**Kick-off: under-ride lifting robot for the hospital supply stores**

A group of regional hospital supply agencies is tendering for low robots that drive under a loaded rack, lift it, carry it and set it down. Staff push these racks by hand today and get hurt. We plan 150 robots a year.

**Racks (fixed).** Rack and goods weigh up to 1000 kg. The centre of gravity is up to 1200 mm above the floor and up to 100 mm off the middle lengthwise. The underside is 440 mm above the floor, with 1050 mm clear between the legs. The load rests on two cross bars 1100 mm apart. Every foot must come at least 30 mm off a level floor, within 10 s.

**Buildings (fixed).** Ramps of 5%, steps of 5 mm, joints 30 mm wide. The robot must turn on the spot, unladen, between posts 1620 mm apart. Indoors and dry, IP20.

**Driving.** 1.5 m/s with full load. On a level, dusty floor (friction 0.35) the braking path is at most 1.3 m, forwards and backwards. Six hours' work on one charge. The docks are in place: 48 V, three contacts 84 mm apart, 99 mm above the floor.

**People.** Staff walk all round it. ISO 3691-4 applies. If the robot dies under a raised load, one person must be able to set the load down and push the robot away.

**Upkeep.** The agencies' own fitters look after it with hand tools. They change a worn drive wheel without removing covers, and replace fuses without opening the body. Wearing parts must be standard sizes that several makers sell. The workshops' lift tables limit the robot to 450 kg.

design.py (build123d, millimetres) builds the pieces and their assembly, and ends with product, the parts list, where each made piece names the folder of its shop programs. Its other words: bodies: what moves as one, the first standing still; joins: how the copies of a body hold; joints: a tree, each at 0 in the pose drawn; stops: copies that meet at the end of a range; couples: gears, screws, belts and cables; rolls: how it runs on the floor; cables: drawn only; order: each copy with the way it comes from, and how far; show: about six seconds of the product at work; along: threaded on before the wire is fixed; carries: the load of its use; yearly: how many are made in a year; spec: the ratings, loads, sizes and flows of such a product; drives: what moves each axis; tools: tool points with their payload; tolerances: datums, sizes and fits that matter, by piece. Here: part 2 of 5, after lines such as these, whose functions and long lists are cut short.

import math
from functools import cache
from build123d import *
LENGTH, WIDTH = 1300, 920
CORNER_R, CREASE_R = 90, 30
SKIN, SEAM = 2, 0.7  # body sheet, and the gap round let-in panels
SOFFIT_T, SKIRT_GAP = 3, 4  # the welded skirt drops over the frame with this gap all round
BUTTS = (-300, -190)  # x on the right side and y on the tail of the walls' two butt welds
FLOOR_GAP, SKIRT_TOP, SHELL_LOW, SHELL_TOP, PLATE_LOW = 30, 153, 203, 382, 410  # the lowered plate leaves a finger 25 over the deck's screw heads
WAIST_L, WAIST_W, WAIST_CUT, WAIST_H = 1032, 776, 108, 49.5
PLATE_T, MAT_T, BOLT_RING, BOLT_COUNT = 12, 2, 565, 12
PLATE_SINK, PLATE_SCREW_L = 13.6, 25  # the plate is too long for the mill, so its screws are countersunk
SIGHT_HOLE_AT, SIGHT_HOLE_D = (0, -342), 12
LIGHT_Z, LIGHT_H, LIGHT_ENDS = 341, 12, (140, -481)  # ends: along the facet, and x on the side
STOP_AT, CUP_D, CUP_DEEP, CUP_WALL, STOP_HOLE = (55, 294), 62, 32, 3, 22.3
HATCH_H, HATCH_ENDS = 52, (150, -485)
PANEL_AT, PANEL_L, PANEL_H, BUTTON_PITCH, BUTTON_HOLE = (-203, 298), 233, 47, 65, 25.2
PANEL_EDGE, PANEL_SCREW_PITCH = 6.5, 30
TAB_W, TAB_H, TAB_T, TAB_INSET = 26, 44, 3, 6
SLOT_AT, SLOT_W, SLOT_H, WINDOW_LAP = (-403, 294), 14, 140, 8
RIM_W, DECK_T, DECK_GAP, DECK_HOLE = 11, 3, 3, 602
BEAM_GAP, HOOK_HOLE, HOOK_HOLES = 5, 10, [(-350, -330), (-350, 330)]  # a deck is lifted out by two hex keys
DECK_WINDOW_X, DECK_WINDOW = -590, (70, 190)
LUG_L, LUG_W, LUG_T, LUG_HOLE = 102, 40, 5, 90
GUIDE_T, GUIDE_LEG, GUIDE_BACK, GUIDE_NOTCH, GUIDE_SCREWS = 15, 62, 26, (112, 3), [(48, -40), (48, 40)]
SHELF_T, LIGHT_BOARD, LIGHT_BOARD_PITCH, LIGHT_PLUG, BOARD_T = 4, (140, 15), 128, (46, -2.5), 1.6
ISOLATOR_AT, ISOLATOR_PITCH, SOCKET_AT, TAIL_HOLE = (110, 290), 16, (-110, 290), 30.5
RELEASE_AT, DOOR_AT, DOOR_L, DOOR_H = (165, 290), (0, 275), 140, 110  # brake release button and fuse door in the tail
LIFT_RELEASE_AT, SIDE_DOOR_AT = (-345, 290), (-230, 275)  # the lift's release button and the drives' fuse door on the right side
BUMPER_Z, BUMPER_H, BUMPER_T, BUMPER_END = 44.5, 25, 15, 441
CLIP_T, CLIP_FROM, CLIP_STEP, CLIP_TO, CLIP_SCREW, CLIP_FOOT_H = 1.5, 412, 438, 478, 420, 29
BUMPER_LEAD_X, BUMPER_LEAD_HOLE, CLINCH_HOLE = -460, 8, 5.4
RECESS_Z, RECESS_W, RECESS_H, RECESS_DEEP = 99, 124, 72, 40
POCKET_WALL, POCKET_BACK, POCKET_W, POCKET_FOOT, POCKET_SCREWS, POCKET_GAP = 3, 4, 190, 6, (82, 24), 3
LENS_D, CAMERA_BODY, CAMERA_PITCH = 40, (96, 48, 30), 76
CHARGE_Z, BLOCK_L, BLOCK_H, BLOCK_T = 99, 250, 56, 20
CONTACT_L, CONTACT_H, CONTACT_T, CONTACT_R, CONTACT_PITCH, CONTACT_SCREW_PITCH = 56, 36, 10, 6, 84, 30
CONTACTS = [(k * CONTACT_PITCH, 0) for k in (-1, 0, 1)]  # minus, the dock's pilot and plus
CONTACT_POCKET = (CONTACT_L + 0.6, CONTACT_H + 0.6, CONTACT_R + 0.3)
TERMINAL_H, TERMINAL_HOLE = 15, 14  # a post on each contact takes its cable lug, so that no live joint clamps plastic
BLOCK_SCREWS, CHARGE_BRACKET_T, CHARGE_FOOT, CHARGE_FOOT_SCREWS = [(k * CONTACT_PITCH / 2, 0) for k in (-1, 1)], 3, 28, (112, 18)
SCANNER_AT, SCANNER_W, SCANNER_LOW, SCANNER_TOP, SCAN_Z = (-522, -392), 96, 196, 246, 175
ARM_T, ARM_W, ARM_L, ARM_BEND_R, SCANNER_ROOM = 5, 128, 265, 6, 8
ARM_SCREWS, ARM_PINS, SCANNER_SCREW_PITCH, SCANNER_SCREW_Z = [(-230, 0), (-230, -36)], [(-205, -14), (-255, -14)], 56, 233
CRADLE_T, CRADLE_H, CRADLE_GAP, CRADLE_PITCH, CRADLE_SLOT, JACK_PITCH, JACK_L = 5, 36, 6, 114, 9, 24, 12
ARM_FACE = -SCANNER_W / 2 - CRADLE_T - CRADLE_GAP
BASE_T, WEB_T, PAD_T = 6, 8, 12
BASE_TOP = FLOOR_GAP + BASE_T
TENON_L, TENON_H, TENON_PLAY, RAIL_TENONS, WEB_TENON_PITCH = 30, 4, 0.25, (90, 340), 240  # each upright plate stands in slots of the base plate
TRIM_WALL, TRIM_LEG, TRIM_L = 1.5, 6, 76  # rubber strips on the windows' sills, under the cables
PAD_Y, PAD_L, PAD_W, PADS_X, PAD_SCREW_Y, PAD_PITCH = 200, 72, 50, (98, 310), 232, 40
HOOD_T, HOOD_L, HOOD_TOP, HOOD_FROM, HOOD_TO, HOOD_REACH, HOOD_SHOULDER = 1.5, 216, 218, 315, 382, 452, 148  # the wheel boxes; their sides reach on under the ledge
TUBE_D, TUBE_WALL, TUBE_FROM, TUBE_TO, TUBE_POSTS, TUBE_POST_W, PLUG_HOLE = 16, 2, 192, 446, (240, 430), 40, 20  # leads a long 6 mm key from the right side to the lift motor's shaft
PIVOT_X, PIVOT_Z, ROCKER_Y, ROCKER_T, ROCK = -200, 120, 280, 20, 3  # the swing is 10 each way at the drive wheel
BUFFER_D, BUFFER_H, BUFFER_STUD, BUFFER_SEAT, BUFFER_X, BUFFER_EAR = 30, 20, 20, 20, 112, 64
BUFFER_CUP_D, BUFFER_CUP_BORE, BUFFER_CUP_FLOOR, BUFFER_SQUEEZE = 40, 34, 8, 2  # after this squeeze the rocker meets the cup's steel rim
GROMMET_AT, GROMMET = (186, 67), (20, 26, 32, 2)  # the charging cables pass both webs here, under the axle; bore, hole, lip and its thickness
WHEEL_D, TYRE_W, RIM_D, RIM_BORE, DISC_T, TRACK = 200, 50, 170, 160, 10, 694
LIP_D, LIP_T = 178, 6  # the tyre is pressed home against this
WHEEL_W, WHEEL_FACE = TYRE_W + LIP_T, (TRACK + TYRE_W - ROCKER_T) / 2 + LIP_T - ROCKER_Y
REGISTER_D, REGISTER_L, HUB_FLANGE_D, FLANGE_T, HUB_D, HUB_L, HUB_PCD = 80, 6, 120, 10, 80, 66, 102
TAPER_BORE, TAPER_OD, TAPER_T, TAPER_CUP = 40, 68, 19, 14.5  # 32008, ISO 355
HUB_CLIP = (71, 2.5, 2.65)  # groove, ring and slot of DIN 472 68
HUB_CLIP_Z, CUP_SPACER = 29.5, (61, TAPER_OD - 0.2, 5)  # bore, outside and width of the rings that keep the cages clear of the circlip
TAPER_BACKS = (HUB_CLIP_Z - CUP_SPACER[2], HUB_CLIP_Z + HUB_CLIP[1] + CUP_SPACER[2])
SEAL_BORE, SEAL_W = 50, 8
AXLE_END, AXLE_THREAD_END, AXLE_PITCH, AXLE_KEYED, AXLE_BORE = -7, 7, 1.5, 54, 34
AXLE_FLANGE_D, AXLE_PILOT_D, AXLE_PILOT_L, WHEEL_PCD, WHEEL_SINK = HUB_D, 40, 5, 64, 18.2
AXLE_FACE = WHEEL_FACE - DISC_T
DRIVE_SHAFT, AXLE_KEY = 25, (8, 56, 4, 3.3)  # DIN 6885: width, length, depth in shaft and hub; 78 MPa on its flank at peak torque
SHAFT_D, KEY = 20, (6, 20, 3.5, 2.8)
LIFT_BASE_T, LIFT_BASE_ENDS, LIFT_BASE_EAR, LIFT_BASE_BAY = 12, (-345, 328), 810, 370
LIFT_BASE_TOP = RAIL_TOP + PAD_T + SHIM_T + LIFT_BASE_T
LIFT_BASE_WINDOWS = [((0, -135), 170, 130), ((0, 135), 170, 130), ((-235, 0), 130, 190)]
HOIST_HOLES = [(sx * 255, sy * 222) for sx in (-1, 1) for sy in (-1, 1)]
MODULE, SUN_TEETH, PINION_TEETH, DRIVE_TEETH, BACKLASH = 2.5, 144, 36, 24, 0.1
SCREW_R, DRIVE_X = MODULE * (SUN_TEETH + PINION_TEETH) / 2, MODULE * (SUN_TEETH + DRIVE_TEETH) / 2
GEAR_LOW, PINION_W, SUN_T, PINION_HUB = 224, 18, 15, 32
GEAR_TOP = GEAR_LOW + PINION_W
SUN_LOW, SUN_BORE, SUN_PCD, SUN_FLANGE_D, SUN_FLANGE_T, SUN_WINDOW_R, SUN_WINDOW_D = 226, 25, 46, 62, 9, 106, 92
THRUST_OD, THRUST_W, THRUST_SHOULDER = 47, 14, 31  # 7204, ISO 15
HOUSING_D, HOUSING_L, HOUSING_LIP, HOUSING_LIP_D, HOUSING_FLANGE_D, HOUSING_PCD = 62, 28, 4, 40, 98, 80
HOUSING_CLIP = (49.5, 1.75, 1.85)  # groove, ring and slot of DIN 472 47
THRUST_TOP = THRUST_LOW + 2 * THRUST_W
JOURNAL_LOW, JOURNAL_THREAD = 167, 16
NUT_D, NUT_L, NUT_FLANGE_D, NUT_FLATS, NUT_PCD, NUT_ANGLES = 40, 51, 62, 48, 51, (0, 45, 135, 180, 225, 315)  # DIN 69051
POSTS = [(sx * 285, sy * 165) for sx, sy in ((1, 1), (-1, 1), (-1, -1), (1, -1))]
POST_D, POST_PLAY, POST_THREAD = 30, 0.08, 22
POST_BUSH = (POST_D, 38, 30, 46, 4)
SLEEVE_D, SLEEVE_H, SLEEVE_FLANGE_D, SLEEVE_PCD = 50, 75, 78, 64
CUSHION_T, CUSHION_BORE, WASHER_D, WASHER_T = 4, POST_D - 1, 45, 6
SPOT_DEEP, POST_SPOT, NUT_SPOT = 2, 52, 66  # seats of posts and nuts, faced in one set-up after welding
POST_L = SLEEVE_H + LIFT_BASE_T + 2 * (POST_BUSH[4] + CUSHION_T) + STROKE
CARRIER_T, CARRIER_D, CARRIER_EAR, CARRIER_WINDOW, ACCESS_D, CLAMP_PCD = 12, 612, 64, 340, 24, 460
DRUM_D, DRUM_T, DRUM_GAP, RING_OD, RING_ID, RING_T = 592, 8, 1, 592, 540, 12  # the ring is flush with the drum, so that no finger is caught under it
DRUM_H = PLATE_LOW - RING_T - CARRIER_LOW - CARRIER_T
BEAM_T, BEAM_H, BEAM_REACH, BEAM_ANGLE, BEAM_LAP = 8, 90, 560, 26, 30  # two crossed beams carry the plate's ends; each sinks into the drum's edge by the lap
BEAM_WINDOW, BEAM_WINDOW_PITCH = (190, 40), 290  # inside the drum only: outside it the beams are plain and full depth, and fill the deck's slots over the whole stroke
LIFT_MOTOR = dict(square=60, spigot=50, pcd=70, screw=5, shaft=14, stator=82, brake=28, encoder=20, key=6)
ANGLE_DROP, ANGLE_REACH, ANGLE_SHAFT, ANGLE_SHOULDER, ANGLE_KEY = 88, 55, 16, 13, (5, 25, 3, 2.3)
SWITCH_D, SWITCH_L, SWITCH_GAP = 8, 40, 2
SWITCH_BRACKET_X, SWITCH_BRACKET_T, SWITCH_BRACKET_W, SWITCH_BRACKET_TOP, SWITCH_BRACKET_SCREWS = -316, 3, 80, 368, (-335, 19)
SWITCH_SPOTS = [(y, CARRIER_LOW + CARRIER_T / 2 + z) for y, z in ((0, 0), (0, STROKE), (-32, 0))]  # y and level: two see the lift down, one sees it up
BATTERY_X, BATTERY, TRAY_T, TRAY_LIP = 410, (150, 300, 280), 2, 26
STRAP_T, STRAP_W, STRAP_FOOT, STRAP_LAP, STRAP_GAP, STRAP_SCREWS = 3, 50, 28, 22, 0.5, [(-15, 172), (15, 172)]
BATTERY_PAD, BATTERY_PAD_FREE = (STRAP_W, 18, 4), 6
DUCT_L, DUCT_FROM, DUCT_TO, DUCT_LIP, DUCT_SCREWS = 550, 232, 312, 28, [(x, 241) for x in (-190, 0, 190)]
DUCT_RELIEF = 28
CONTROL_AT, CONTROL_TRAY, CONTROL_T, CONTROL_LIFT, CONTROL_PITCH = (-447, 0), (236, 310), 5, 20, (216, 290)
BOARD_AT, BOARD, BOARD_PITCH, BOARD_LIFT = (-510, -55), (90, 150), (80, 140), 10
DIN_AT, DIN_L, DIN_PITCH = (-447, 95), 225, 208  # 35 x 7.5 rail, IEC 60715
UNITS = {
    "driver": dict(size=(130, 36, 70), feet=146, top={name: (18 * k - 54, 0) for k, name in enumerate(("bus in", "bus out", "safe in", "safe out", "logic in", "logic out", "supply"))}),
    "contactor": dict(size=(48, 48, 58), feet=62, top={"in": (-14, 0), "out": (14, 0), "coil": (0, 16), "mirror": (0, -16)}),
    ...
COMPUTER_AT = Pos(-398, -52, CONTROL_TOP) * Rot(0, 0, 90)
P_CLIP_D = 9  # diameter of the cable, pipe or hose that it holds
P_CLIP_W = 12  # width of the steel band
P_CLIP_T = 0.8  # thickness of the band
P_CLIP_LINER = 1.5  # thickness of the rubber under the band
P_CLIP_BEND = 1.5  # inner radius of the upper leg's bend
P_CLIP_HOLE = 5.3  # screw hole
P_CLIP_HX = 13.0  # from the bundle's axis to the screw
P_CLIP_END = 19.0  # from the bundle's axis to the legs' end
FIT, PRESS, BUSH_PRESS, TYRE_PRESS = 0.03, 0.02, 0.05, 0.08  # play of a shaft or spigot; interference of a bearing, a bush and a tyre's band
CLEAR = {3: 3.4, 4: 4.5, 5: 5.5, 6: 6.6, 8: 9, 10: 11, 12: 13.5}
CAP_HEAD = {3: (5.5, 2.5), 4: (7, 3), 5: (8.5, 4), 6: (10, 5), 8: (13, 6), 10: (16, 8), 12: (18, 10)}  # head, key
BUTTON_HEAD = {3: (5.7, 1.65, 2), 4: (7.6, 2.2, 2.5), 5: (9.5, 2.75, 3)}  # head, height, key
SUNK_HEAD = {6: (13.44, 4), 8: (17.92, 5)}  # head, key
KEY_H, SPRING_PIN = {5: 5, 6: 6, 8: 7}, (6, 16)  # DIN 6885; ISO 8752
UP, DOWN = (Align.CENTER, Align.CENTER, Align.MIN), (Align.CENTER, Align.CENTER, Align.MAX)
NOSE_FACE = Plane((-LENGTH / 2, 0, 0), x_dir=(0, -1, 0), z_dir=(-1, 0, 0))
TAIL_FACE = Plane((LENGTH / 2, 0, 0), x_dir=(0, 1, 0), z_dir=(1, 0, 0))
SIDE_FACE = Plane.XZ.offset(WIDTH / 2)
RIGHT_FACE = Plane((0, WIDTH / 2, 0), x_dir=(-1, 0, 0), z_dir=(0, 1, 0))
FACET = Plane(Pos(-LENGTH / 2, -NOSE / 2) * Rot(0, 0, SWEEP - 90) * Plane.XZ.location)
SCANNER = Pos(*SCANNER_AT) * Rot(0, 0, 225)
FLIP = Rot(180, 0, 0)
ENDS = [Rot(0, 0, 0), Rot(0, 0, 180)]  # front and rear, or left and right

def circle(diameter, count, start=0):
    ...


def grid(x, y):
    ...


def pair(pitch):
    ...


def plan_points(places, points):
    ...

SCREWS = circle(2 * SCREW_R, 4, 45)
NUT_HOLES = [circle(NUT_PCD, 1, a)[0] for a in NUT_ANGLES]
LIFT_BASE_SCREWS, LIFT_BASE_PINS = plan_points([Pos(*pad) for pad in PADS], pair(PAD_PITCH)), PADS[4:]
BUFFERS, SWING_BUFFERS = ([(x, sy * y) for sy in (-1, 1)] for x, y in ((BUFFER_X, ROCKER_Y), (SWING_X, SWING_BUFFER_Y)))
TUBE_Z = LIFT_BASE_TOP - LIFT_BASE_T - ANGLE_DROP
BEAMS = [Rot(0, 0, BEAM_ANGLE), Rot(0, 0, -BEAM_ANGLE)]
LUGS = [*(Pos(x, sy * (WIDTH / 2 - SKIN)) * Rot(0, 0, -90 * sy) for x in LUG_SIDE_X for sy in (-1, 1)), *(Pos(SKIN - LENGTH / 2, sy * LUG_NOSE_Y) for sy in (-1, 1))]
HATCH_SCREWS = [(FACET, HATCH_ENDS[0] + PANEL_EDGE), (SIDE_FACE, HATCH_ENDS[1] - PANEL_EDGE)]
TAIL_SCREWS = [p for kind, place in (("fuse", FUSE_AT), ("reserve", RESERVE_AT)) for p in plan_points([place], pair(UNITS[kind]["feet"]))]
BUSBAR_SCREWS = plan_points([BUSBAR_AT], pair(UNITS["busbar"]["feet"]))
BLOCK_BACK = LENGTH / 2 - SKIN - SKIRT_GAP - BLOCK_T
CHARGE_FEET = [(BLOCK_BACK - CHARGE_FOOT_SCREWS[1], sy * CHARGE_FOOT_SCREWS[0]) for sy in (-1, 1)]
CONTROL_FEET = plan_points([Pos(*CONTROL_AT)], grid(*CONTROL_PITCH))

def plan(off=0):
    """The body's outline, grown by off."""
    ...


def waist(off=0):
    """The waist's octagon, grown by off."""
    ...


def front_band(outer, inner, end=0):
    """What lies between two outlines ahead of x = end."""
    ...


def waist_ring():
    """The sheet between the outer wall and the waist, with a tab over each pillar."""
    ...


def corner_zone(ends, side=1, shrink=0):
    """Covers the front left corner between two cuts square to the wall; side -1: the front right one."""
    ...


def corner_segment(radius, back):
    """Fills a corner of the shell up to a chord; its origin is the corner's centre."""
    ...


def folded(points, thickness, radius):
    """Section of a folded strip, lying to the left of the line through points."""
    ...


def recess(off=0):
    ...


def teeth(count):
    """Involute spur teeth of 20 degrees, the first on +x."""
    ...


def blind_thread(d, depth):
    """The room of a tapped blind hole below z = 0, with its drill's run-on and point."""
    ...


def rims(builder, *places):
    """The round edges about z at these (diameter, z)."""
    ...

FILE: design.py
# Drive wheels

def make_wheel_housing():
    seat = TAPER_OD - PRESS
    with BuildPart() as housing:
        Cylinder((REGISTER_D - FIT) / 2, REGISTER_L, align=DOWN)
        Cylinder(HUB_FLANGE_D / 2, FLANGE_T, align=UP)
        Cylinder(HUB_D / 2, HUB_L, align=UP)
        Hole(seat / 2)
        chamfer(rims(housing, (REGISTER_D - FIT, -REGISTER_L), (seat, -REGISTER_L), (seat, HUB_L), (HUB_D, HUB_L), (HUB_FLANGE_D, FLANGE_T)), 0.8)
        with Locations((0, 0, HUB_CLIP_Z)):
            Cylinder(HUB_CLIP[0] / 2, HUB_CLIP[2], align=UP, mode=Mode.SUBTRACT)
        with Locations(*circle(HUB_PCD, 8)):
            Hole(CLEAR[8] / 2)
    return housing.part


def make_cup_spacer():
    """Its bore is over the 60 that a 32008's outer ring asks of its abutment."""
    bore, outside, width = CUP_SPACER
    with BuildPart() as ring:
        Cylinder(outside / 2, width, align=UP)
        Hole(bore / 2)
    return ring.part


def make_wheel_axle():
    shoulder, end = TAPER_BACKS[1] + TAPER_T, AXLE_FACE + AXLE_PILOT_L
    with BuildPart() as axle:
        for d, low, high in ((TAPER_BORE, AXLE_END, shoulder), (TAPER_BORE + PRESS, AXLE_THREAD_END, shoulder), (SEAL_BORE, shoulder, AXLE_FACE), (AXLE_FLANGE_D, AXLE_FACE - FLANGE_T, AXLE_FACE), (AXLE_PILOT_D - FIT, AXLE_FACE, end)):
            with Locations((0, 0, low)):
                Cylinder(d / 2, high - low, align=UP)
        Hole(DRIVE_SHAFT / 2)
        with Locations((0, 0, AXLE_KEYED)):
            Cylinder(AXLE_BORE / 2, end, align=UP, mode=Mode.SUBTRACT)
        chamfer(rims(axle, (TAPER_BORE, AXLE_END), (SEAL_BORE, shoulder), (AXLE_PILOT_D - FIT, end), (DRIVE_SHAFT, AXLE_END)), 1)
        with Locations((0, 0, AXLE_END)):
            Box(DRIVE_SHAFT / 2 + AXLE_KEY[3], AXLE_KEY[0], AXLE_KEYED - AXLE_END, align=(Align.MIN, Align.CENTER, Align.MIN), mode=Mode.SUBTRACT)
        with Locations(*circle(WHEEL_PCD, 6)):
            Hole(8 / 2)
    return axle.part


def make_wheel_centre():
    """z = 0 is its outer face. The tyre's seat is knurled."""
    seat = RIM_D + TYRE_PRESS
    with BuildPart() as wheel:
        Cylinder(seat / 2, WHEEL_W, align=DOWN)
        Cylinder(LIP_D / 2, LIP_T, align=DOWN)
        with Locations((0, 0, -DISC_T)):
            Cylinder(RIM_BORE / 2, WHEEL_W, align=DOWN, mode=Mode.SUBTRACT)
        Hole(AXLE_PILOT_D / 2)
        chamfer(rims(wheel, (LIP_D, 0), (seat, -WHEEL_W), (RIM_BORE, -WHEEL_W), (AXLE_PILOT_D, -DISC_T)), 1)
        with Locations(*circle(WHEEL_PCD, 6)):  # the heads lie flush, and pass the ledge as the wheel rises
            CounterSinkHole(CLEAR[8] / 2, WHEEL_SINK / 2, counter_sink_angle=90)
    return wheel.part


# Lift

SCANNERS = [end * SCANNER for end in ENDS]
ARM_FEET, ARM_PIN_FEET = plan_points(SCANNERS, ARM_SCREWS), plan_points(SCANNERS, ARM_PINS)
SWITCH_FEET = [(SWITCH_BRACKET_SCREWS[0], sy * SWITCH_BRACKET_SCREWS[1]) for sy in (-1, 1)]
HOUSINGS = [*SCREWS, (0, 0)]


def make_lift_base():
    """z = 0 is its top."""
    with BuildPart() as base:
        with BuildSketch() as outline:
            Rectangle(LIFT_BASE_EAR, 2 * (PAD_Y + PAD_W))
            with Locations(*[(x + math.copysign(LIFT_BASE_EAR / 2, x), 0) for x in LIFT_BASE_ENDS]):
                Rectangle(LIFT_BASE_EAR, LIFT_BASE_BAY, mode=Mode.SUBTRACT)
            with Locations((BUFFER_X, 0)):  # ears for the rockers' upper buffers
                Rectangle(BUFFER_EAR, 2 * ROCKER_Y + BUFFER_CUP_D + 8)
            fillet(outline.vertices(), 8)
            for at, length, width in LIFT_BASE_WINDOWS:
                with Locations(at):
                    RectangleRounded(length, width, 25, mode=Mode.SUBTRACT)
        extrude(amount=-LIFT_BASE_T)
        for places, bore, pcd, screw in ((HOUSINGS, HOUSING_D, HOUSING_PCD, 6), (POSTS, SLEEVE_D, SLEEVE_PCD, 6), ([(DRIVE_X, 0)], LIFT_MOTOR["spigot"], LIFT_MOTOR["pcd"], CLEAR[5])):
            with Locations(*places):
                Hole(bore / 2)
                with Locations(*circle(pcd, 4, 45)):
                    Hole(screw / 2)
        for places, d in ((LIFT_BASE_SCREWS, CLEAR[12]), (HOIST_HOLES, 12), (ARM_FEET + BUFFERS, 8), (ARM_PIN_FEET + LIFT_BASE_PINS, SPRING_PIN[0]), (SWITCH_FEET + plan_points(ENDS, DUCT_SCREWS), 5)):
            with Locations(*places):
                Hole(d / 2)
    return base.part


def make_bearing_housing():
    """z = 0 seats on the lift base."""
    with BuildPart() as housing:
        Cylinder((HOUSING_D - FIT) / 2, HOUSING_L, align=DOWN)
        Cylinder(HOUSING_FLANGE_D / 2, FLANGE_T, align=UP)
        Hole(HOUSING_LIP_D / 2)
        with Locations((0, 0, HOUSING_LIP - HOUSING_L)):
            Cylinder(THRUST_OD / 2, HOUSING_L + FLANGE_T, align=UP, mode=Mode.SUBTRACT)
        chamfer(rims(housing, (HOUSING_D - FIT, -HOUSING_L), (THRUST_OD, FLANGE_T), (HOUSING_FLANGE_D, FLANGE_T)), 0.8)
        with Locations((0, 0, THRUST_TOP - LIFT_BASE_TOP)):
            Cylinder(HOUSING_CLIP[0] / 2, HOUSING_CLIP[2], align=UP, mode=Mode.SUBTRACT)
        with Locations(*circle(HOUSING_PCD, 4, 45)):
            Hole(CLEAR[6] / 2)
    return housing.part


def make_guide_sleeve():
    """z = 0 seats on the lift base."""
    bore = POST_BUSH[1]
    with BuildPart() as sleeve:
        Cylinder((SLEEVE_D - FIT) / 2, LIFT_BASE_T, align=DOWN)
        Cylinder(SLEEVE_FLANGE_D / 2, FLANGE_T, align=UP)
        Cylinder(SLEEVE_D / 2, SLEEVE_H, align=UP)
        Hole(bore / 2)
        chamfer(rims(sleeve, (SLEEVE_D - FIT, -LIFT_BASE_T), (bore, -LIFT_BASE_T), (bore, SLEEVE_H), (SLEEVE_D, SLEEVE_H)), 0.5)
        with Locations(*circle(SLEEVE_PCD, 4, 45)):
            Hole(CLEAR[6] / 2)
    return sleeve.part


def make_guide_post():
    """z = 0 seats under the carrier."""
    with BuildPart() as post:
        Cylinder((POST_D - POST_PLAY) / 2, POST_L, align=DOWN)
        chamfer(post.edges().filter_by(GeomType.CIRCLE), 0.8)
        with Locations(Pos(), Pos(0, 0, -POST_L) * FLIP):
            add(blind_thread(10, POST_THREAD), mode=Mode.SUBTRACT)
    return post.part


def make_stop_washer():
    with BuildPart() as washer:
        Cylinder(WASHER_D / 2, WASHER_T, align=UP)
        Hole(CLEAR[10] / 2)
    return washer.part


def make_lift_buffer():
    with BuildPart() as ring:
        Cylinder(WASHER_D / 2, CUSHION_T, align=UP)
        Hole(CUSHION_BORE / 2)
    return ring.part


def pinion(count, hub, bore, key):
    """z = 0 is its top."""
    with BuildPart() as gear:
        extrude(teeth(count), amount=PINION_W, dir=(0, 0, -1))
        Cylinder(PINION_HUB / 2, hub, align=DOWN)
        Hole(bore / 2)
        chamfer(rims(gear, (bore, 0), (bore, -hub), (PINION_HUB, -hub)), 0.5)
        Box(bore / 2 + key[3], key[0], hub, align=(Align.MIN, Align.CENTER, Align.MAX), mode=Mode.SUBTRACT)
    return gear.part


DRIVE_PINION_L = GEAR_TOP - (LIFT_BASE_TOP - LIFT_BASE_T + ANGLE_SHOULDER)


def make_screw_pinion():
    return pinion(PINION_TEETH, GEAR_TOP - THRUST_TOP, SHAFT_D, KEY)


def make_drive_pinion():
    return pinion(DRIVE_TEETH, DRIVE_PINION_L, ANGLE_SHAFT, ANGLE_KEY)


def make_sun_wheel():
    with BuildPart() as wheel:
        extrude(teeth(SUN_TEETH), amount=SUN_T, dir=(0, 0, 1))
        Hole(SUN_BORE / 2)
        with Locations(*circle(2 * SUN_WINDOW_R, 6)):
            Hole(SUN_WINDOW_D / 2)
        with Locations(*circle(SUN_PCD, 4)):
            Hole(CLEAR[6] / 2)
    return wheel.part


def make_sun_spindle():
    """z = 0 carries the sun wheel."""
    with BuildPart() as spindle:
        Cylinder((SUN_BORE - FIT) / 2, SUN_T - 1, align=UP)
        for d, length in ((SUN_FLANGE_D, SUN_FLANGE_T), (THRUST_SHOULDER, SUN_LOW - THRUST_TOP), (SHAFT_D, SUN_LOW - JOURNAL_LOW)):
            Cylinder(d / 2, length, align=DOWN)
        chamfer(rims(spindle, (SUN_BORE - FIT, SUN_T - 1), (SHAFT_D, JOURNAL_LOW - SUN_LOW)), 0.8)
        with Locations(*circle(SUN_PCD, 4)):
            Hole(6 / 2)
    return spindle.part


def make_carrier_plate():
    with BuildPart() as plate:
        with BuildSketch():
            Circle(CARRIER_D / 2)
            for x, y in POSTS:
                SlotCenterPoint((0.9 * x, 0.9 * y), (x, y), CARRIER_EAR)
            Circle(CARRIER_WINDOW / 2, mode=Mode.SUBTRACT)
        extrude(amount=CARRIER_T)
        with Locations(*[p for p in LIFT_BASE_SCREWS if math.hypot(*p) < CARRIER_D / 2]):  # for the driver, to the lift base's screws
            Hole(ACCESS_D / 2)
        with Locations(*circle(CLAMP_PCD, 4)):  # to clamp the weldment on the mill
            Hole(CLEAR[8] / 2)
        with Locations(*POSTS):
            Hole(CLEAR[10] / 2)
            Cylinder(POST_SPOT / 2, SPOT_DEEP, align=UP, mode=Mode.SUBTRACT)
        with Locations(*SCREWS):
            Hole(NUT_D / 2 + 0.4)
            Cylinder(NUT_SPOT / 2, SPOT_DEEP, align=UP, mode=Mode.SUBTRACT)
            with Locations(*NUT_HOLES):
                Hole(CLEAR[6] / 2)
    return plate.part


def make_carrier_drum():
    with BuildPart() as drum:
        with BuildSketch(Plane.XZ):
            with Locations((DRUM_D / 2, 0)):
                Rectangle(DRUM_T, DRUM_H, align=(Align.MAX, Align.MIN))
        revolve(axis=Axis.Z, revolution_arc=360 - math.degrees(2 * DRUM_GAP / DRUM_D))
        with Locations((0, 0, DRUM_H)), Locations(*BEAMS):
            Box(2 * DRUM_D, BEAM_T + 2 * TENON_PLAY, BEAM_LAP, align=DOWN, mode=Mode.SUBTRACT)
    return drum.part


def carrier_beam(half):
    """y = 0 lies under the lift plate. It is notched for the ring and the drum, and halved where it crosses the other beam: from above (half 0) or from below (1)."""
    crossing = math.radians(2 * BEAM_ANGLE)
    with BuildPart() as beam:
        with BuildSketch():
            Rectangle(2 * BEAM_REACH, BEAM_H, align=(Align.CENTER, Align.MAX))
            with Locations((0, -BEAM_H / 2)), Locations(*pair(BEAM_WINDOW_PITCH)):
                SlotOverall(*BEAM_WINDOW, mode=Mode.SUBTRACT)
            with Locations(*pair((RING_OD + RING_ID) / 2)):
                Rectangle((RING_OD - RING_ID) / 2 + 1, 2 * RING_T, mode=Mode.SUBTRACT)
            with Locations((0, -RING_T - BEAM_LAP)), Locations(*pair(DRUM_D - DRUM_T)):
                Rectangle(DRUM_T + 1, BEAM_H, align=(Align.CENTER, Align.MAX), mode=Mode.SUBTRACT)
            with Locations((0, -half * BEAM_H)):
                Rectangle(BEAM_T / math.tan(crossing / 2) + 2 * TENON_PLAY, BEAM_H + TENON_PLAY, mode=Mode.SUBTRACT)
        extrude(amount=BEAM_T / 2, both=True)
    return beam.part


def make_lower_beam():
    return carrier_beam(0)


def make_upper_beam():
    return carrier_beam(1)


def make_carrier_ring():
    with BuildPart() as ring:
        Cylinder(RING_OD / 2, RING_T, align=UP)
        Hole(RING_ID / 2)
        with Locations(*circle(BOLT_RING, BOLT_COUNT)):
            Hole(6 / 2)
    return ring.part


def make_lift_plate():
    with BuildPart() as plate:
        extrude(plan(), amount=PLATE_T)
        with Locations(SIGHT_HOLE_AT):
            Hole(SIGHT_HOLE_D / 2)
        with Locations((0, 0, PLATE_T)), Locations(*circle(BOLT_RING, BOLT_COUNT)):
            CounterSinkHole(CLEAR[6] / 2, PLATE_SINK / 2, counter_sink_angle=90)
    return plate.part


def make_plate_mat():
    with BuildPart() as mat:
        extrude(plan(-1.5), amount=MAT_T)
        with Locations(SIGHT_HOLE_AT):
            Hole(SIGHT_HOLE_D / 2)
        with Locations(*circle(BOLT_RING, BOLT_COUNT)):
            Hole(PLATE_SINK / 2)
    return mat.part


def make_switch_bracket():
    """Its origin is the heel."""
    foot = LIFT_BASE_ENDS[0] - SWITCH_BRACKET_X
    with BuildPart() as bracket:
        extrude(Plane.XZ * folded([(foot, 0), (0, 0), (0, SWITCH_BRACKET_TOP - LIFT_BASE_TOP)], SWITCH_BRACKET_T, SWITCH_BRACKET_T), amount=SWITCH_BRACKET_W / 2, both=True)
        with Locations(*[(x - SWITCH_BRACKET_X, y) for x, y in SWITCH_FEET]):
            Hole(CLEAR[5] / 2)
        with Locations(Plane.YZ), Locations(*[(y, z - LIFT_BASE_TOP) for y, z in SWITCH_SPOTS]):
            Hole(SWITCH_D / 2 + 0.25)
    return bracket.part


# Skirt and waist

def wall_part(ring, mode):
    """The rear part of a wall (Mode.INTERSECT), or all the rest (Mode.SUBTRACT)."""
    with BuildPart() as wall:
        add(ring)
        with Locations(BUTTS):
            Box(LENGTH, WIDTH, SHELL_TOP, align=Align.MIN, mode=mode)
    return wall.part


@cache
def skirt():
    with BuildPart() as ring:
        extrude(plan(), amount=SKIRT_TOP - FLOOR_GAP)
        extrude(plan(-SKIN), amount=SKIRT_TOP - FLOOR_GAP, mode=Mode.SUBTRACT)
        extrude(NOSE_FACE * Pos(0, RECESS_Z - FLOOR_GAP) * recess(), amount=-SKIN, mode=Mode.SUBTRACT)
        with BuildSketch(TAIL_FACE):  # for the charging contacts
            with Locations((0, CHARGE_Z - FLOOR_GAP)):
                RectangleRounded(BLOCK_L - 10, BLOCK_H - 10, CONTACT_R)
        extrude(amount=-SKIN, mode=Mode.SUBTRACT)
        with Locations(Plane.XZ), Locations((0, BUMPER_Z - FLOOR_GAP)), Locations(*pair(2 * CLIP_SCREW)):
            Hole(CLINCH_HOLE / 2)
        with Locations(*ENDS), Locations(SIDE_FACE), Locations((BUMPER_LEAD_X, BUMPER_Z - FLOOR_GAP)):
            Hole(BUMPER_LEAD_HOLE / 2, SKIN)
        with Locations(RIGHT_FACE), Locations((-DRIVE_X, TUBE_Z - FLOOR_GAP)):
            Hole(PLUG_HOLE / 2, SKIN)
    return ring.part


def make_front_skirt():
    return wall_part(skirt(), Mode.SUBTRACT)


def make_rear_skirt():
    return wall_part(skirt(), Mode.INTERSECT)


def make_ledge():
    with BuildPart() as ledge:
        extrude(waist_ring(), amount=SKIN)
        Box(HOOD_L, WAIST_W - 2 * SKIN, SKIN, align=UP, mode=Mode.SUBTRACT)  # flush with the waist, where the wheels come off
    return ledge.part


def make_waist_wall():
    """Runs from the middle of one cut corner, round the front left, to the one opposite."""
    x, y = (WAIST_L - WAIST_CUT) / 2, (WAIST_W - WAIST_CUT) / 2
    with BuildPart() as wall:
        with BuildSketch():
            add(waist())
            add(waist(-SKIN), mode=Mode.SUBTRACT)
            Polygon((-LENGTH, -WIDTH), (x + 10, -WIDTH), (x + 10, -y - 10), (x - 10, 10 - y), (10 - x, y - 10), (-x - 10, y + 10), (-LENGTH, y + 10), align=None, mode=Mode.INTERSECT)
        extrude(amount=WAIST_H)
    return wall.part


def make_bumper_clip():
    """Its origin is its screw, on the skirt's face."""
    line = [(CLIP_SCREW, 0), (CLIP_STEP + CLIP_T, 0), (CLIP_STEP + CLIP_T, BUMPER_T), (CLIP_TO, BUMPER_T)]
    with BuildPart() as clip:
        extrude(Plane.XZ * folded([(x - CLIP_SCREW, z) for x, z in line], CLIP_T, CLIP_T), amount=BUMPER_H / 2, both=True)
        with BuildSketch():
            with Locations((CLIP_FROM - CLIP_SCREW, 0)):
                RectangleRounded(CLIP_STEP - CLIP_FROM - 2 * CLIP_T, CLIP_FOOT_H, 2, align=(Align.MIN, Align.CENTER))
        extrude(amount=CLIP_T)
        Hole(CLEAR[4] / 2)
    return clip.part


def make_camera_pocket():
    """Its origin is the middle of the recess's floor."""
    deep, low = RECESS_DEEP - SKIN - POCKET_GAP, BASE_TOP - RECESS_Z
    with BuildPart() as pocket:
        with BuildSketch() as back:
            Polygon((-POCKET_W / 2, low), (POCKET_W / 2, low), (POCKET_W / 2, low + 20), (RECESS_W / 2, RECESS_H / 2 + POCKET_WALL), (-RECESS_W / 2, RECESS_H / 2 + POCKET_WALL), (-POCKET_W / 2, low + 20), align=None)
            fillet(back.vertices().group_by(Axis.Y)[-1], 5)
        extrude(amount=-POCKET_BACK)
        with BuildSketch():
            add(recess(POCKET_WALL))
            add(recess(), mode=Mode.SUBTRACT)
        extrude(amount=deep)
        with Locations((0, low)):
            Box(POCKET_W, POCKET_FOOT, RECESS_DEEP - POCKET_SCREWS[1] + 10, align=(Align.CENTER, Align.MIN, Align.MIN))
        Hole(LENS_D / 2 + 0.5)
        with Locations(*pair(CAMERA_PITCH)):
            Hole(CLEAR[4] / 2)
        with Locations(*[Pos(x, low, RECESS_DEEP - POCKET_SCREWS[1]) * Rot(90, 0, 0) for x, _ in pair(2 * POCKET_SCREWS[0])]):
            Hole(CLEAR[5] / 2 + 0.25, POCKET_FOOT)
    return pocket.part


CONTACT_SCREWS = plan_points([Pos(*p) for p in CONTACTS], pair(CONTACT_SCREW_PITCH))


def make_charging_block():
    with BuildPart() as block:
        Box(BLOCK_L, BLOCK_H, BLOCK_T, align=UP)
        with BuildSketch(Plane.XY.offset(BLOCK_T)):
            with Locations(*CONTACTS):
                RectangleRounded(*CONTACT_POCKET)
        extrude(amount=-CONTACT_T, mode=Mode.SUBTRACT)
        with Locations(*CONTACT_SCREWS):
            Hole(CLEAR[6] / 2)
        with Locations(*CONTACTS):
            Hole(TERMINAL_HOLE / 2)
        with Locations(*BLOCK_SCREWS):
            Hole(6 / 2)
    return block.part


def make_charging_contact():
    with BuildPart() as contact:
        with BuildSketch():
            RectangleRounded(CONTACT_L, CONTACT_H, CONTACT_R)
        extrude(amount=CONTACT_T)
        with Locations((0, 0), *pair(CONTACT_SCREW_PITCH)):
            Hole(6 / 2)
    return contact.part


def make_charging_bracket():
    """Its origin is the heel."""
    with BuildPart() as bracket:
        extrude(Plane.XZ * folded([(-CHARGE_FOOT, 0), (0, 0), (0, CHARGE_Z + BLOCK_H / 2 - BASE_TOP)], CHARGE_BRACKET_T, CHARGE_BRACKET_T), amount=BLOCK_L / 2, both=True)
        with Locations(*[(x - BLOCK_BACK, y) for x, y in CHARGE_FEET]):
            Hole(CLEAR[5] / 2)
        with BuildSketch(Plane.YZ):
            with Locations((0, CHARGE_Z - BASE_TOP)):
                with Locations(*CONTACTS):  # keeps the steel clear of the live screws
                    RectangleRounded(CONTACT_L, CONTACT_H, CONTACT_R)
                with Locations(*BLOCK_SCREWS):
                    Circle(CLEAR[6] / 2)
        extrude(amount=-CHARGE_BRACKET_T, mode=Mode.SUBTRACT)
    return bracket.part


# Upper shell

@cache
def shell():
    with BuildPart() as ring:
        extrude(plan(), amount=SHELL_TOP - SHELL_LOW)
        extrude(plan(-SKIN), amount=SHELL_TOP - SHELL_LOW, mode=Mode.SUBTRACT)
        for end in ENDS:
            for side in (1, -1):
                extrude(end * Pos(0, 0, LIGHT_Z - SHELL_LOW) * corner_zone(LIGHT_ENDS, side), amount=LIGHT_H / 2, both=True, mode=Mode.SUBTRACT)
            extrude(end * corner_zone(HATCH_ENDS), amount=HATCH_H, both=True, mode=Mode.SUBTRACT)
        with Locations(*ENDS), Locations(FACET), Locations((STOP_AT[0], STOP_AT[1] - SHELL_LOW)):
            Hole(CUP_D / 2, SKIN)
        with BuildSketch(SIDE_FACE):
            with Locations((PANEL_AT[0], PANEL_AT[1] - SHELL_LOW)):
                Rectangle(PANEL_L, PANEL_H)
            with Locations((SLOT_AT[0], SLOT_AT[1] - SHELL_LOW)):
                Rectangle(SLOT_W, SLOT_H)
        extrude(amount=-SKIN, mode=Mode.SUBTRACT)
        with Locations(TAIL_FACE), Locations(*[(y, z - SHELL_LOW) for y, z in (ISOLATOR_AT, SOCKET_AT)]):
            Hole(TAIL_HOLE / 2, SKIN)
        for face, door, button in ((TAIL_FACE, DOOR_AT, RELEASE_AT), (RIGHT_FACE, SIDE_DOOR_AT, LIFT_RELEASE_AT)):
            with BuildSketch(face):
                with Locations((door[0], door[1] - SHELL_LOW)):
                    Rectangle(DOOR_L, DOOR_H)
                with Locations((button[0], button[1] - SHELL_LOW)):
                    Circle(BUTTON_HOLE / 2)
            extrude(amount=-SKIN, mode=Mode.SUBTRACT)
    return ring.part


def make_front_shell():
    return wall_part(shell(), Mode.SUBTRACT)


def make_rear_shell():
    return wall_part(shell(), Mode.INTERSECT)

def make_soffit():
    """Runs from one scanner round the front right corner to the other."""
    with BuildSketch() as ring:
        add(waist_ring())
        with Locations(*SCANNERS):
            Rectangle(ARM_L, SCANNER_W + 2 * SCANNER_ROOM, mode=Mode.SUBTRACT)
            with Locations((SCANNER_ROOM - SCANNER_W / 2, 0)):
                Rectangle(SCANNER_W, ARM_W + 2 * SCANNER_ROOM, align=(Align.MAX, Align.CENTER), mode=Mode.SUBTRACT)
    with BuildPart() as soffit:
        extrude(ring.faces().sort_by(Axis.Y)[-1], amount=SOFFIT_T, dir=(0, 0, 1))
        with Locations(*plan_points(ENDS[1:], TAIL_SCREWS), *BUSBAR_SCREWS):  # used in the tail and on the right side only
            Hole(5 / 2)
    return soffit.part


def make_shell_rim():
    with BuildPart() as rim:
        extrude(front_band(plan(-SKIN), plan(-RIM_W)), amount=DECK_T)
    return rim.part


def make_deck_lug():
    with BuildPart() as lug:
        with BuildSketch() as outline:
            Rectangle(LUG_L, LUG_W, align=(Align.MIN, Align.CENTER))
            fillet(outline.vertices().group_by(Axis.X)[-1], 8)
        extrude(amount=-LUG_T)
        with Locations((LUG_HOLE, 0)):
            Hole(5 / 2)
    return lug.part


def make_panel_tab():
    """Its origin lies between its screws; +x goes behind the wall."""
    with BuildPart() as tab:
        with BuildSketch():
            with Locations((TAB_W / 2 - TAB_INSET, 0)):
                RectangleRounded(TAB_W, TAB_H, 2)
        extrude(amount=-TAB_T)
        with GridLocations(0, PANEL_SCREW_PITCH, 1, 2):
            Hole(3 / 2)
    return tab.part


def make_stop_cup():
    """z = 0 is its mouth."""
    with BuildPart() as cup:
        Cylinder(CUP_D / 2 + CUP_WALL, CUP_DEEP + CUP_WALL, align=DOWN)
        Cylinder(CUP_D / 2, CUP_DEEP, align=DOWN, mode=Mode.SUBTRACT)
        Hole(STOP_HOLE / 2)
    return cup.part


def make_light_shelf():
    with BuildPart() as shelf:
        extrude(corner_segment(CORNER_R - SKIN, GUIDE_BACK + 4), amount=SHELF_T, dir=(0, 0, -1))
        with Locations(*GUIDE_SCREWS):
            Hole(4 / 2)
    return shelf.part


def make_light_guide():
    with BuildPart() as guide:
        with BuildSketch():
            add(corner_segment(CORNER_R - SKIN - 0.3, GUIDE_BACK))
            with Locations((GUIDE_BACK, 0)):  # room for the LEDs
                Rectangle(2 * GUIDE_NOTCH[1], GUIDE_NOTCH[0], mode=Mode.SUBTRACT)
        extrude(amount=GUIDE_T)
        with Locations(*GUIDE_SCREWS):
            Hole(5 / 2)
        with Locations(*[Pos(GUIDE_BACK, y, GUIDE_T / 2) * Rot(0, -90, 0) for y, _ in pair(LIGHT_BOARD_PITCH)]):
            add(blind_thread(3, 8), mode=Mode.SUBTRACT)
    return guide.part


def make_scanner_hatch():
    with BuildPart() as hatch:
        with BuildSketch():
            add(front_band(plan(), plan(-SKIN)))
            add(corner_zone(HATCH_ENDS, shrink=SEAM), mode=Mode.INTERSECT)
        extrude(amount=HATCH_H - SEAM)
        for face, along in HATCH_SCREWS:
            with Locations(face), Locations((along, HATCH_H / 2)), GridLocations(0, PANEL_SCREW_PITCH, 1, 2):
                Hole(CLEAR[3] / 2, SKIN)
    return hatch.part


def make_button_plate():
    with BuildPart() as plate:
        with BuildSketch():
            RectangleRounded(PANEL_L - 2 * SEAM, PANEL_H - 2 * SEAM, 1)
            with GridLocations(BUTTON_PITCH, 0, 3, 1):
                Circle(BUTTON_HOLE / 2, mode=Mode.SUBTRACT)
            with Locations(*grid(PANEL_L - 2 * PANEL_EDGE, PANEL_SCREW_PITCH)):
                Circle(CLEAR[3] / 2, mode=Mode.SUBTRACT)
        extrude(amount=-SKIN)
    return plate.part


def make_fuse_door():
    with BuildPart() as door:
        with BuildSketch():
            RectangleRounded(DOOR_L - 2 * SEAM, DOOR_H - 2 * SEAM, 1)
            with Locations(*grid(DOOR_L - 2 * PANEL_EDGE, PANEL_SCREW_PITCH)):
                Circle(CLEAR[3] / 2, mode=Mode.SUBTRACT)
        extrude(amount=-SKIN)
    return door.part


def antenna_window(length, width):
    with BuildPart() as window:
        with BuildSketch():
            RectangleRounded(length + 2 * WINDOW_LAP, width + 2 * WINDOW_LAP, 4)
        extrude(amount=-SKIN)
    return window.part


def make_side_window():
    return antenna_window(SLOT_W, SLOT_H)


def make_deck_window():
    return antenna_window(*DECK_WINDOW)


DECK_SCREWS = plan_points(LUGS, [(LUG_HOLE, 0)])


def make_rear_deck():
    with BuildSketch() as opening:
        Circle(DECK_HOLE / 2)
        with Locations(*BEAMS):
            RectangleRounded(2 * (BEAM_REACH + BEAM_GAP), BEAM_T + 2 * BEAM_GAP, BEAM_GAP)
    with BuildPart() as deck:
        extrude(front_band(plan(-RIM_W - DECK_GAP), opening.sketch, -DECK_GAP / 2), amount=DECK_T)
        with Locations(*DECK_SCREWS):
            Hole(CLEAR[6] / 2)
        with Locations(*HOOK_HOLES):
            Hole(HOOK_HOLE / 2)
    return deck.part


def make_front_deck():
    with BuildPart() as deck:
        add(make_rear_deck())
        with BuildSketch():
            with Locations((DECK_WINDOW_X, 0)):
                RectangleRounded(*DECK_WINDOW, 4)
        extrude(amount=DECK_T, mode=Mode.SUBTRACT)
    return deck.part


# Mounts of the electrics

def make_scanner_arm():
    """Its origin lies on the scanner's axis, level with the lift base."""
    (root, left), (_, right), rim = *ARM_SCREWS, 16
    edge = [(0, ARM_W / 2), (ARM_FACE - 30, ARM_W / 2), (root, left + rim), (-ARM_L, ARM_PINS[1][1] + rim / 2), (-ARM_L, ARM_PINS[1][1] - rim), (root - rim / 2, right - rim), (ARM_FACE - 30, -ARM_W / 2), (0, -ARM_W / 2)]
    with BuildPart() as arm:
        extrude(Plane.XZ * folded([(-ARM_L, 0), (ARM_FACE, 0), (ARM_FACE, SCANNER_SCREW_Z + CRADLE_H / 2 - LIFT_BASE_TOP)], ARM_T, ARM_BEND_R), amount=ARM_W, both=True)
        with BuildSketch():
            Polygon(*edge, align=None)
        extrude(amount=SCANNER_TOP, mode=Mode.INTERSECT)
        with Locations(*ARM_SCREWS):
            Hole(CLEAR[8] / 2)
        with Locations(*ARM_PINS):
            Hole(SPRING_PIN[0] / 2)
        with Locations(Plane.YZ), Locations((0, SCANNER_SCREW_Z - LIFT_BASE_TOP)), Locations(*pair(CRADLE_PITCH)):
            Hole(5 / 2)
    return arm.part


def make_scanner_cradle():
    """z = 0 lies on the scanner's back. Its ears stand out beside the scanner, where a key reaches them through the hatch: the jack screws set the pitch, the slots the roll."""
    with BuildPart() as cradle:
        with BuildSketch():
            RectangleRounded(ARM_W, CRADLE_H, 3)
            with Locations(*pair(SCANNER_SCREW_PITCH)):
                Circle(CLEAR[5] / 2, mode=Mode.SUBTRACT)
            with Locations(*pair(CRADLE_PITCH)):
                SlotOverall(CRADLE_SLOT, CLEAR[5], rotation=90, mode=Mode.SUBTRACT)
        extrude(amount=-CRADLE_T)
        with Locations(*grid(CRADLE_PITCH, JACK_PITCH)):
            Hole(5 / 2)
    return cradle.part


def make_cable_tray():
    """y is measured from the robot's middle."""
    with BuildPart() as tray:
        extrude(Plane.YZ * folded([(DUCT_FROM, 0), (DUCT_TO, 0), (DUCT_TO, DUCT_LIP)], TRAY_T, TRAY_T), amount=DUCT_L / 2, both=True)
        with Locations(*DUCT_SCREWS):
            Hole(CLEAR[5] / 2)
        with Locations(*[(x, DUCT_FROM) for x, y in LIFT_BASE_SCREWS + HOIST_HOLES if y > 0 and abs(x) < DUCT_L / 2]):  # round the lift base's screws and hoisting points
            Hole(DUCT_RELIEF / 2)
        with BuildSketch(Plane.XZ.offset(-DUCT_TO)):  # for cable ties
            with Locations((0, DUCT_LIP - 9)), GridLocations(DUCT_L / 7, 0, 7, 1):
                SlotOverall(14, 5)
        extrude(amount=TRAY_T, mode=Mode.SUBTRACT)
    return tray.part


BATTERY_TOP = BASE_TOP + TRAY_T + BATTERY[2]


def make_battery_strap():
    """y is measured from the battery's middle."""
    y, top = BATTERY[1] / 2 + STRAP_GAP + STRAP_T, BATTERY_TOP + BATTERY_PAD[2] - BASE_TOP
    with BuildPart() as strap:
        extrude(Plane.YZ * folded([(y - STRAP_T - STRAP_LAP, top), (y - STRAP_T, top), (y - STRAP_T, 0), (y + STRAP_FOOT, 0)], STRAP_T, STRAP_T), amount=STRAP_W / 2, both=True)
        with Locations(*STRAP_SCREWS):
            Hole(CLEAR[5] / 2)
    return strap.part


COMPUTER_FEET = plan_points([COMPUTER_AT], pair(UNITS["computer"]["feet"]))
BOARD_FEET = plan_points([Pos(*BOARD_AT)], grid(*BOARD_PITCH))
DIN_FEET = plan_points([Pos(*DIN_AT)], pair(DIN_PITCH))


def make_control_tray():
    with BuildPart() as tray:
        with BuildSketch():
            RectangleRounded(*CONTROL_TRAY, 6)
        extrude(amount=CONTROL_T)
        for places, d in ((CONTROL_FEET, CLEAR[5]), (COMPUTER_FEET + DIN_FEET, 5), (BOARD_FEET, 3)):
            with Locations(*[(x - CONTROL_AT[0], y - CONTROL_AT[1]) for x, y in places]):
                Hole(d / 2)
    return tray.part


def circuit_board(size, holes):
    with BuildPart() as board:
        with BuildSketch():
            Rectangle(*size)
            with Locations(*holes):
                Circle(3.2 / 2, mode=Mode.SUBTRACT)
        extrude(amount=BOARD_T)
    return board.part


def make_interface_board():
    return circuit_board(BOARD, grid(*BOARD_PITCH))


def make_light_board():
    return circuit_board(LIGHT_BOARD, pair(LIGHT_BOARD_PITCH))


# Bought: fasteners, bearings and seals

@cache
def make_cap_screw(d, length):
    head, key = CAP_HEAD[d]
    with BuildPart() as screw:
        Cylinder(d / 2, length, align=DOWN)
        Cylinder(head / 2, d, align=UP)
        chamfer(rims(screw, (d, -length), (head, d)), d / 10)
        with BuildSketch(Plane.XY.offset(d)):
            RegularPolygon(key / 2, 6, major_radius=False)
        extrude(amount=-0.55 * d, mode=Mode.SUBTRACT)
    return screw.part


@cache
def make_button_screw(d, length):
    head, high, key = BUTTON_HEAD[d]
    with BuildPart() as screw:
        with BuildSketch(Plane.XZ):
            with BuildLine():
                Polyline((0.7 * key, high), (0, high), (0, -length), (0.4 * d, -length), (d / 2, d / 10 - length), (d / 2, 0), (head / 2, 0), (head / 2, 0.15 * high))
                RadiusArc((head / 2, 0.15 * high), (0.7 * key, high), -0.6 * head)
            make_face()
        revolve(axis=Axis.Z)
        with BuildSketch(Plane.XY.offset(high)):
            RegularPolygon(key / 2, 6, major_radius=False)
        extrude(amount=-0.6 * high, mode=Mode.SUBTRACT)
    return screw.part


def make_sunk_screw(d, length):
    """ISO 10642; z = 0 is the top of its head."""
    head, key = SUNK_HEAD[d]
    with BuildPart() as screw:
        Cylinder(d / 2, length, align=DOWN)
        Cone(d / 2, head / 2, (head - d) / 2, align=DOWN)
        with BuildSketch():
            RegularPolygon(key / 2, 6, major_radius=False)
        extrude(amount=-0.4 * d, mode=Mode.SUBTRACT)
    return screw.part


def make_jack_screw():
    """ISO 4026 M5; z = 0 is its top."""
    with BuildPart() as screw:
        Cylinder(5 / 2, JACK_L, align=DOWN)
        chamfer(rims(screw, (5, -JACK_L)), 0.6)
        with BuildSketch():
            RegularPolygon(2.5 / 2, 6, major_radius=False)
        extrude(amount=-3, mode=Mode.SUBTRACT)
    return screw.part


def make_spring_pin():
    """As fitted; z = 0 is its top."""
    d, length = SPRING_PIN
    with BuildPart() as pin:
        Cylinder(d / 2, length, align=DOWN)
        chamfer(pin.edges().filter_by(GeomType.CIRCLE), 0.5)
        Hole(0.3 * d)
        Box(d, 0.6, length, align=(Align.MIN, Align.CENTER, Align.MAX), mode=Mode.SUBTRACT)
    return pin.part


@cache
def make_washer(bore, outside, thickness):
    with BuildPart() as washer:
        Cylinder(outside / 2, thickness, align=UP)
        Hole(bore / 2)
    return washer.part


@cache
def make_hex_nut(d, flats, high):
    with BuildPart() as nut:
        with BuildSketch():
            RegularPolygon(flats / 2, 6, major_radius=False)
            Circle(d / 2, mode=Mode.SUBTRACT)
        extrude(amount=high)
    return nut.part


def make_clinch_nut():
    """M4; z = 0 lies on the sheet."""
    with BuildPart() as nut:
        Cylinder(7.9 / 2, 2, align=UP)
        Cylinder(CLINCH_HOLE / 2, 0.9, align=DOWN)
        Hole(4 / 2)
    return nut.part


def make_standoff(d, flats, high, stud):
    with BuildPart() as standoff:
        with BuildSketch():
            RegularPolygon(flats / 2, 6, major_radius=False)
        extrude(amount=high)
        Cylinder(d / 2, stud, align=DOWN)
        with Locations((0, 0, high)):
            Hole(d / 2, min(2.5 * d, high - 2))
    return standoff.part


def make_lock_nut(d, outside, high):
    with BuildPart() as nut:
        Cylinder(outside / 2, high, align=UP)
        chamfer(rims(nut, (outside, 0)), 1)
        Hole(d / 2)
        with PolarLocations(outside / 2, 4):
            Box(4, 5, high, align=UP, mode=Mode.SUBTRACT)
    return nut.part


def make_key(width, length, *depths):
    """z = 0 lies on the keyway's floor."""
    with BuildPart() as key:
        with BuildSketch():
            SlotOverall(length, width)
        extrude(amount=KEY_H[width])
    return key.part


def key_seat(shaft, key, z):
    return Location(Plane((shaft / 2 - key[2], 0, z), x_dir=(0, 0, 1), z_dir=(1, 0, 0)))


def make_circlip(groove, thickness, *slot):
    band = groove / 11
    with BuildPart() as ring:
        with BuildSketch():
            Circle(groove / 2)
            with Locations((0, -0.2 * band)):
                Circle(groove / 2 - 0.8 * band, mode=Mode.SUBTRACT)
            lugs = circle(groove - 1.5 * band, 1, 255) + circle(groove - 1.5 * band, 1, 285)
            with Locations(*lugs):
                Circle(0.65 * band)
                Circle(1.25, mode=Mode.SUBTRACT)
            Rectangle(groove / 7, groove, align=(Align.CENTER, Align.MAX), mode=Mode.SUBTRACT)
        extrude(amount=thickness)
    return ring.part


def make_bush(bore, outside, length, flange, flange_t):
    with BuildPart() as bush:
        Cylinder((outside + BUSH_PRESS) / 2, length - flange_t, align=DOWN)
        Cylinder(flange / 2, flange_t, align=UP)
        Hole(bore / 2 + 0.01)
        chamfer(rims(bush, (outside + BUSH_PRESS, flange_t - length), (bore + 0.02, flange_t - length), (bore + 0.02, flange_t)), 0.6)
    return bush.part


CUP_RACE, RACE_SLOPE, ROLLER_D, ROLLERS = 28.2, 0.25, 6, 22


def make_taper_cup():
    """z = 0 is the outer ring's back."""
    with BuildPart() as ring:
        Cylinder(TAPER_OD / 2, TAPER_CUP, align=UP)
        chamfer(rims(ring, (TAPER_OD, 0)), 0.8)
        Cone(CUP_RACE, CUP_RACE + RACE_SLOPE * TAPER_CUP, TAPER_CUP, align=UP, mode=Mode.SUBTRACT)
    return ring.part


def make_taper_cone():
    lean = math.atan(RACE_SLOPE)
    roller = lambda z: CUP_RACE + RACE_SLOPE * z - (ROLLER_D / 2 + 0.04) / math.cos(lean)
    race = lambda z: roller(z) - ROLLER_D / 2 + 0.3
    with BuildPart() as ring:
        with BuildSketch(Plane.XZ):
            Polygon((TAPER_BORE / 2, 0), (race(0), 0), (race(16), 16), (race(16) + 1.5, 16), (race(16) + 1.5, TAPER_T), (TAPER_BORE / 2 + 1, TAPER_T), (TAPER_BORE / 2, TAPER_T - 1), align=None)
        revolve(axis=Axis.Z)
        with PolarLocations(0, ROLLERS), Locations(Pos(roller(8.5), 0, 8.5) * Rot(0, math.degrees(lean), 0)):
            Cylinder(ROLLER_D / 2, 12)
    return ring.part


def make_thrust_outer():
    with BuildPart() as ring:
        Cylinder(THRUST_OD / 2, THRUST_W, align=UP)
        chamfer(ring.edges().filter_by(GeomType.CIRCLE), 0.8)
        Hole(THRUST_SHOULDER / 2 + 0.04)
        with Locations((0, 0, 0), (0, 0, THRUST_W)):  # the seals lie below the faces
            Hole(HOUSING_LIP_D / 2 - 0.5, 1)
    return ring.part


def make_thrust_inner():
    with BuildPart() as ring:
        Cylinder(THRUST_SHOULDER / 2, THRUST_W, align=UP)
        Hole(SHAFT_D / 2)
        chamfer(rims(ring, (SHAFT_D, 0), (SHAFT_D, THRUST_W)), 0.8)
    return ring.part


def make_seal():
    inner, outer = SEAL_BORE / 2, TAPER_OD / 2
    with BuildPart() as seal:
        with BuildSketch(Plane.XZ):
            Polygon((outer, 0), (outer, SEAL_W), (inner + 1, SEAL_W), (inner, 2.5), (inner, 2), (inner + 3, 1), (inner + 3, SEAL_W - 2), (outer - 2, SEAL_W - 2), (outer - 2, 0), align=None)
        revolve(axis=Axis.Z)
    return seal.part


def make_buffer():
    with BuildPart() as buffer:
        Cylinder(BUFFER_D / 2, BUFFER_H, align=UP)
        Cylinder(8 / 2, BUFFER_STUD, align=DOWN)
    return buffer.part


def make_edge_trim():
    """z = 0 lies on the edge; its legs grip the plate."""
    with BuildPart() as trim:
        with BuildSketch(Plane.YZ) as section:
            with Locations((0, -TRIM_LEG)):
                Rectangle(WEB_T + 2 * TRIM_WALL, TRIM_LEG + TRIM_WALL, align=(Align.CENTER, Align.MIN))
            fillet(section.vertices().group_by(Axis.Y)[-1], TRIM_WALL)
            Rectangle(WEB_T - 0.4, TRIM_LEG, align=(Align.CENTER, Align.MAX), mode=Mode.SUBTRACT)
        extrude(amount=TRIM_L / 2, both=True)
    return trim.part


def make_grommet():
    bore, hole, lip, thickness = GROMMET
    with BuildPart() as grommet:
        Cylinder(hole / 2, WEB_T)
        with Locations(*[(0, 0, z) for z, _ in pair(WEB_T + thickness)]):
            Cylinder(lip / 2, thickness)
        Hole(bore / 2)
        fillet(rims(grommet, *[(d, z) for d in (bore, lip) for z, _ in pair(WEB_T + 2 * thickness)]), thickness / 2)
    return grommet.part


def make_p_clip_band():
    r, b = P_CLIP_D / 2 + P_CLIP_LINER + P_CLIP_T / 2, P_CLIP_BEND + P_CLIP_T / 2  # to the middle of the band: the loop, the upper leg's bend
    zl, zu = r + P_CLIP_T / 2, 1.5 * P_CLIP_T + 0.2
    fall = math.asin((zl - zu - b) / (r + b))
    xb = (r + b) * math.cos(fall)
    deg = math.degrees(fall)
    with BuildPart() as band:
        with BuildLine(Plane.XZ) as path:
            Line((P_CLIP_END, P_CLIP_T / 2), (0, P_CLIP_T / 2))
            CenterArc((0, zl), r, -90, -270 - deg)
            CenterArc((xb, zu + b), b, 180 - deg, 90 + deg)
            Line((xb, zu), (P_CLIP_END, zu))
        with BuildSketch(Plane(origin=(P_CLIP_END, 0, P_CLIP_T / 2), x_dir=(0, 1, 0), z_dir=(-1, 0, 0))):
            Rectangle(P_CLIP_W, P_CLIP_T)
        sweep(path=path.line)
        with Locations((P_CLIP_HX, 0)):
            Cylinder(P_CLIP_HOLE / 2, 10, mode=Mode.SUBTRACT)
        fillet(band.edges().filter_by(Axis.Z).group_by(Axis.X)[-1], 0.4 * P_CLIP_W)  # the legs' rounded ends
    return band.part
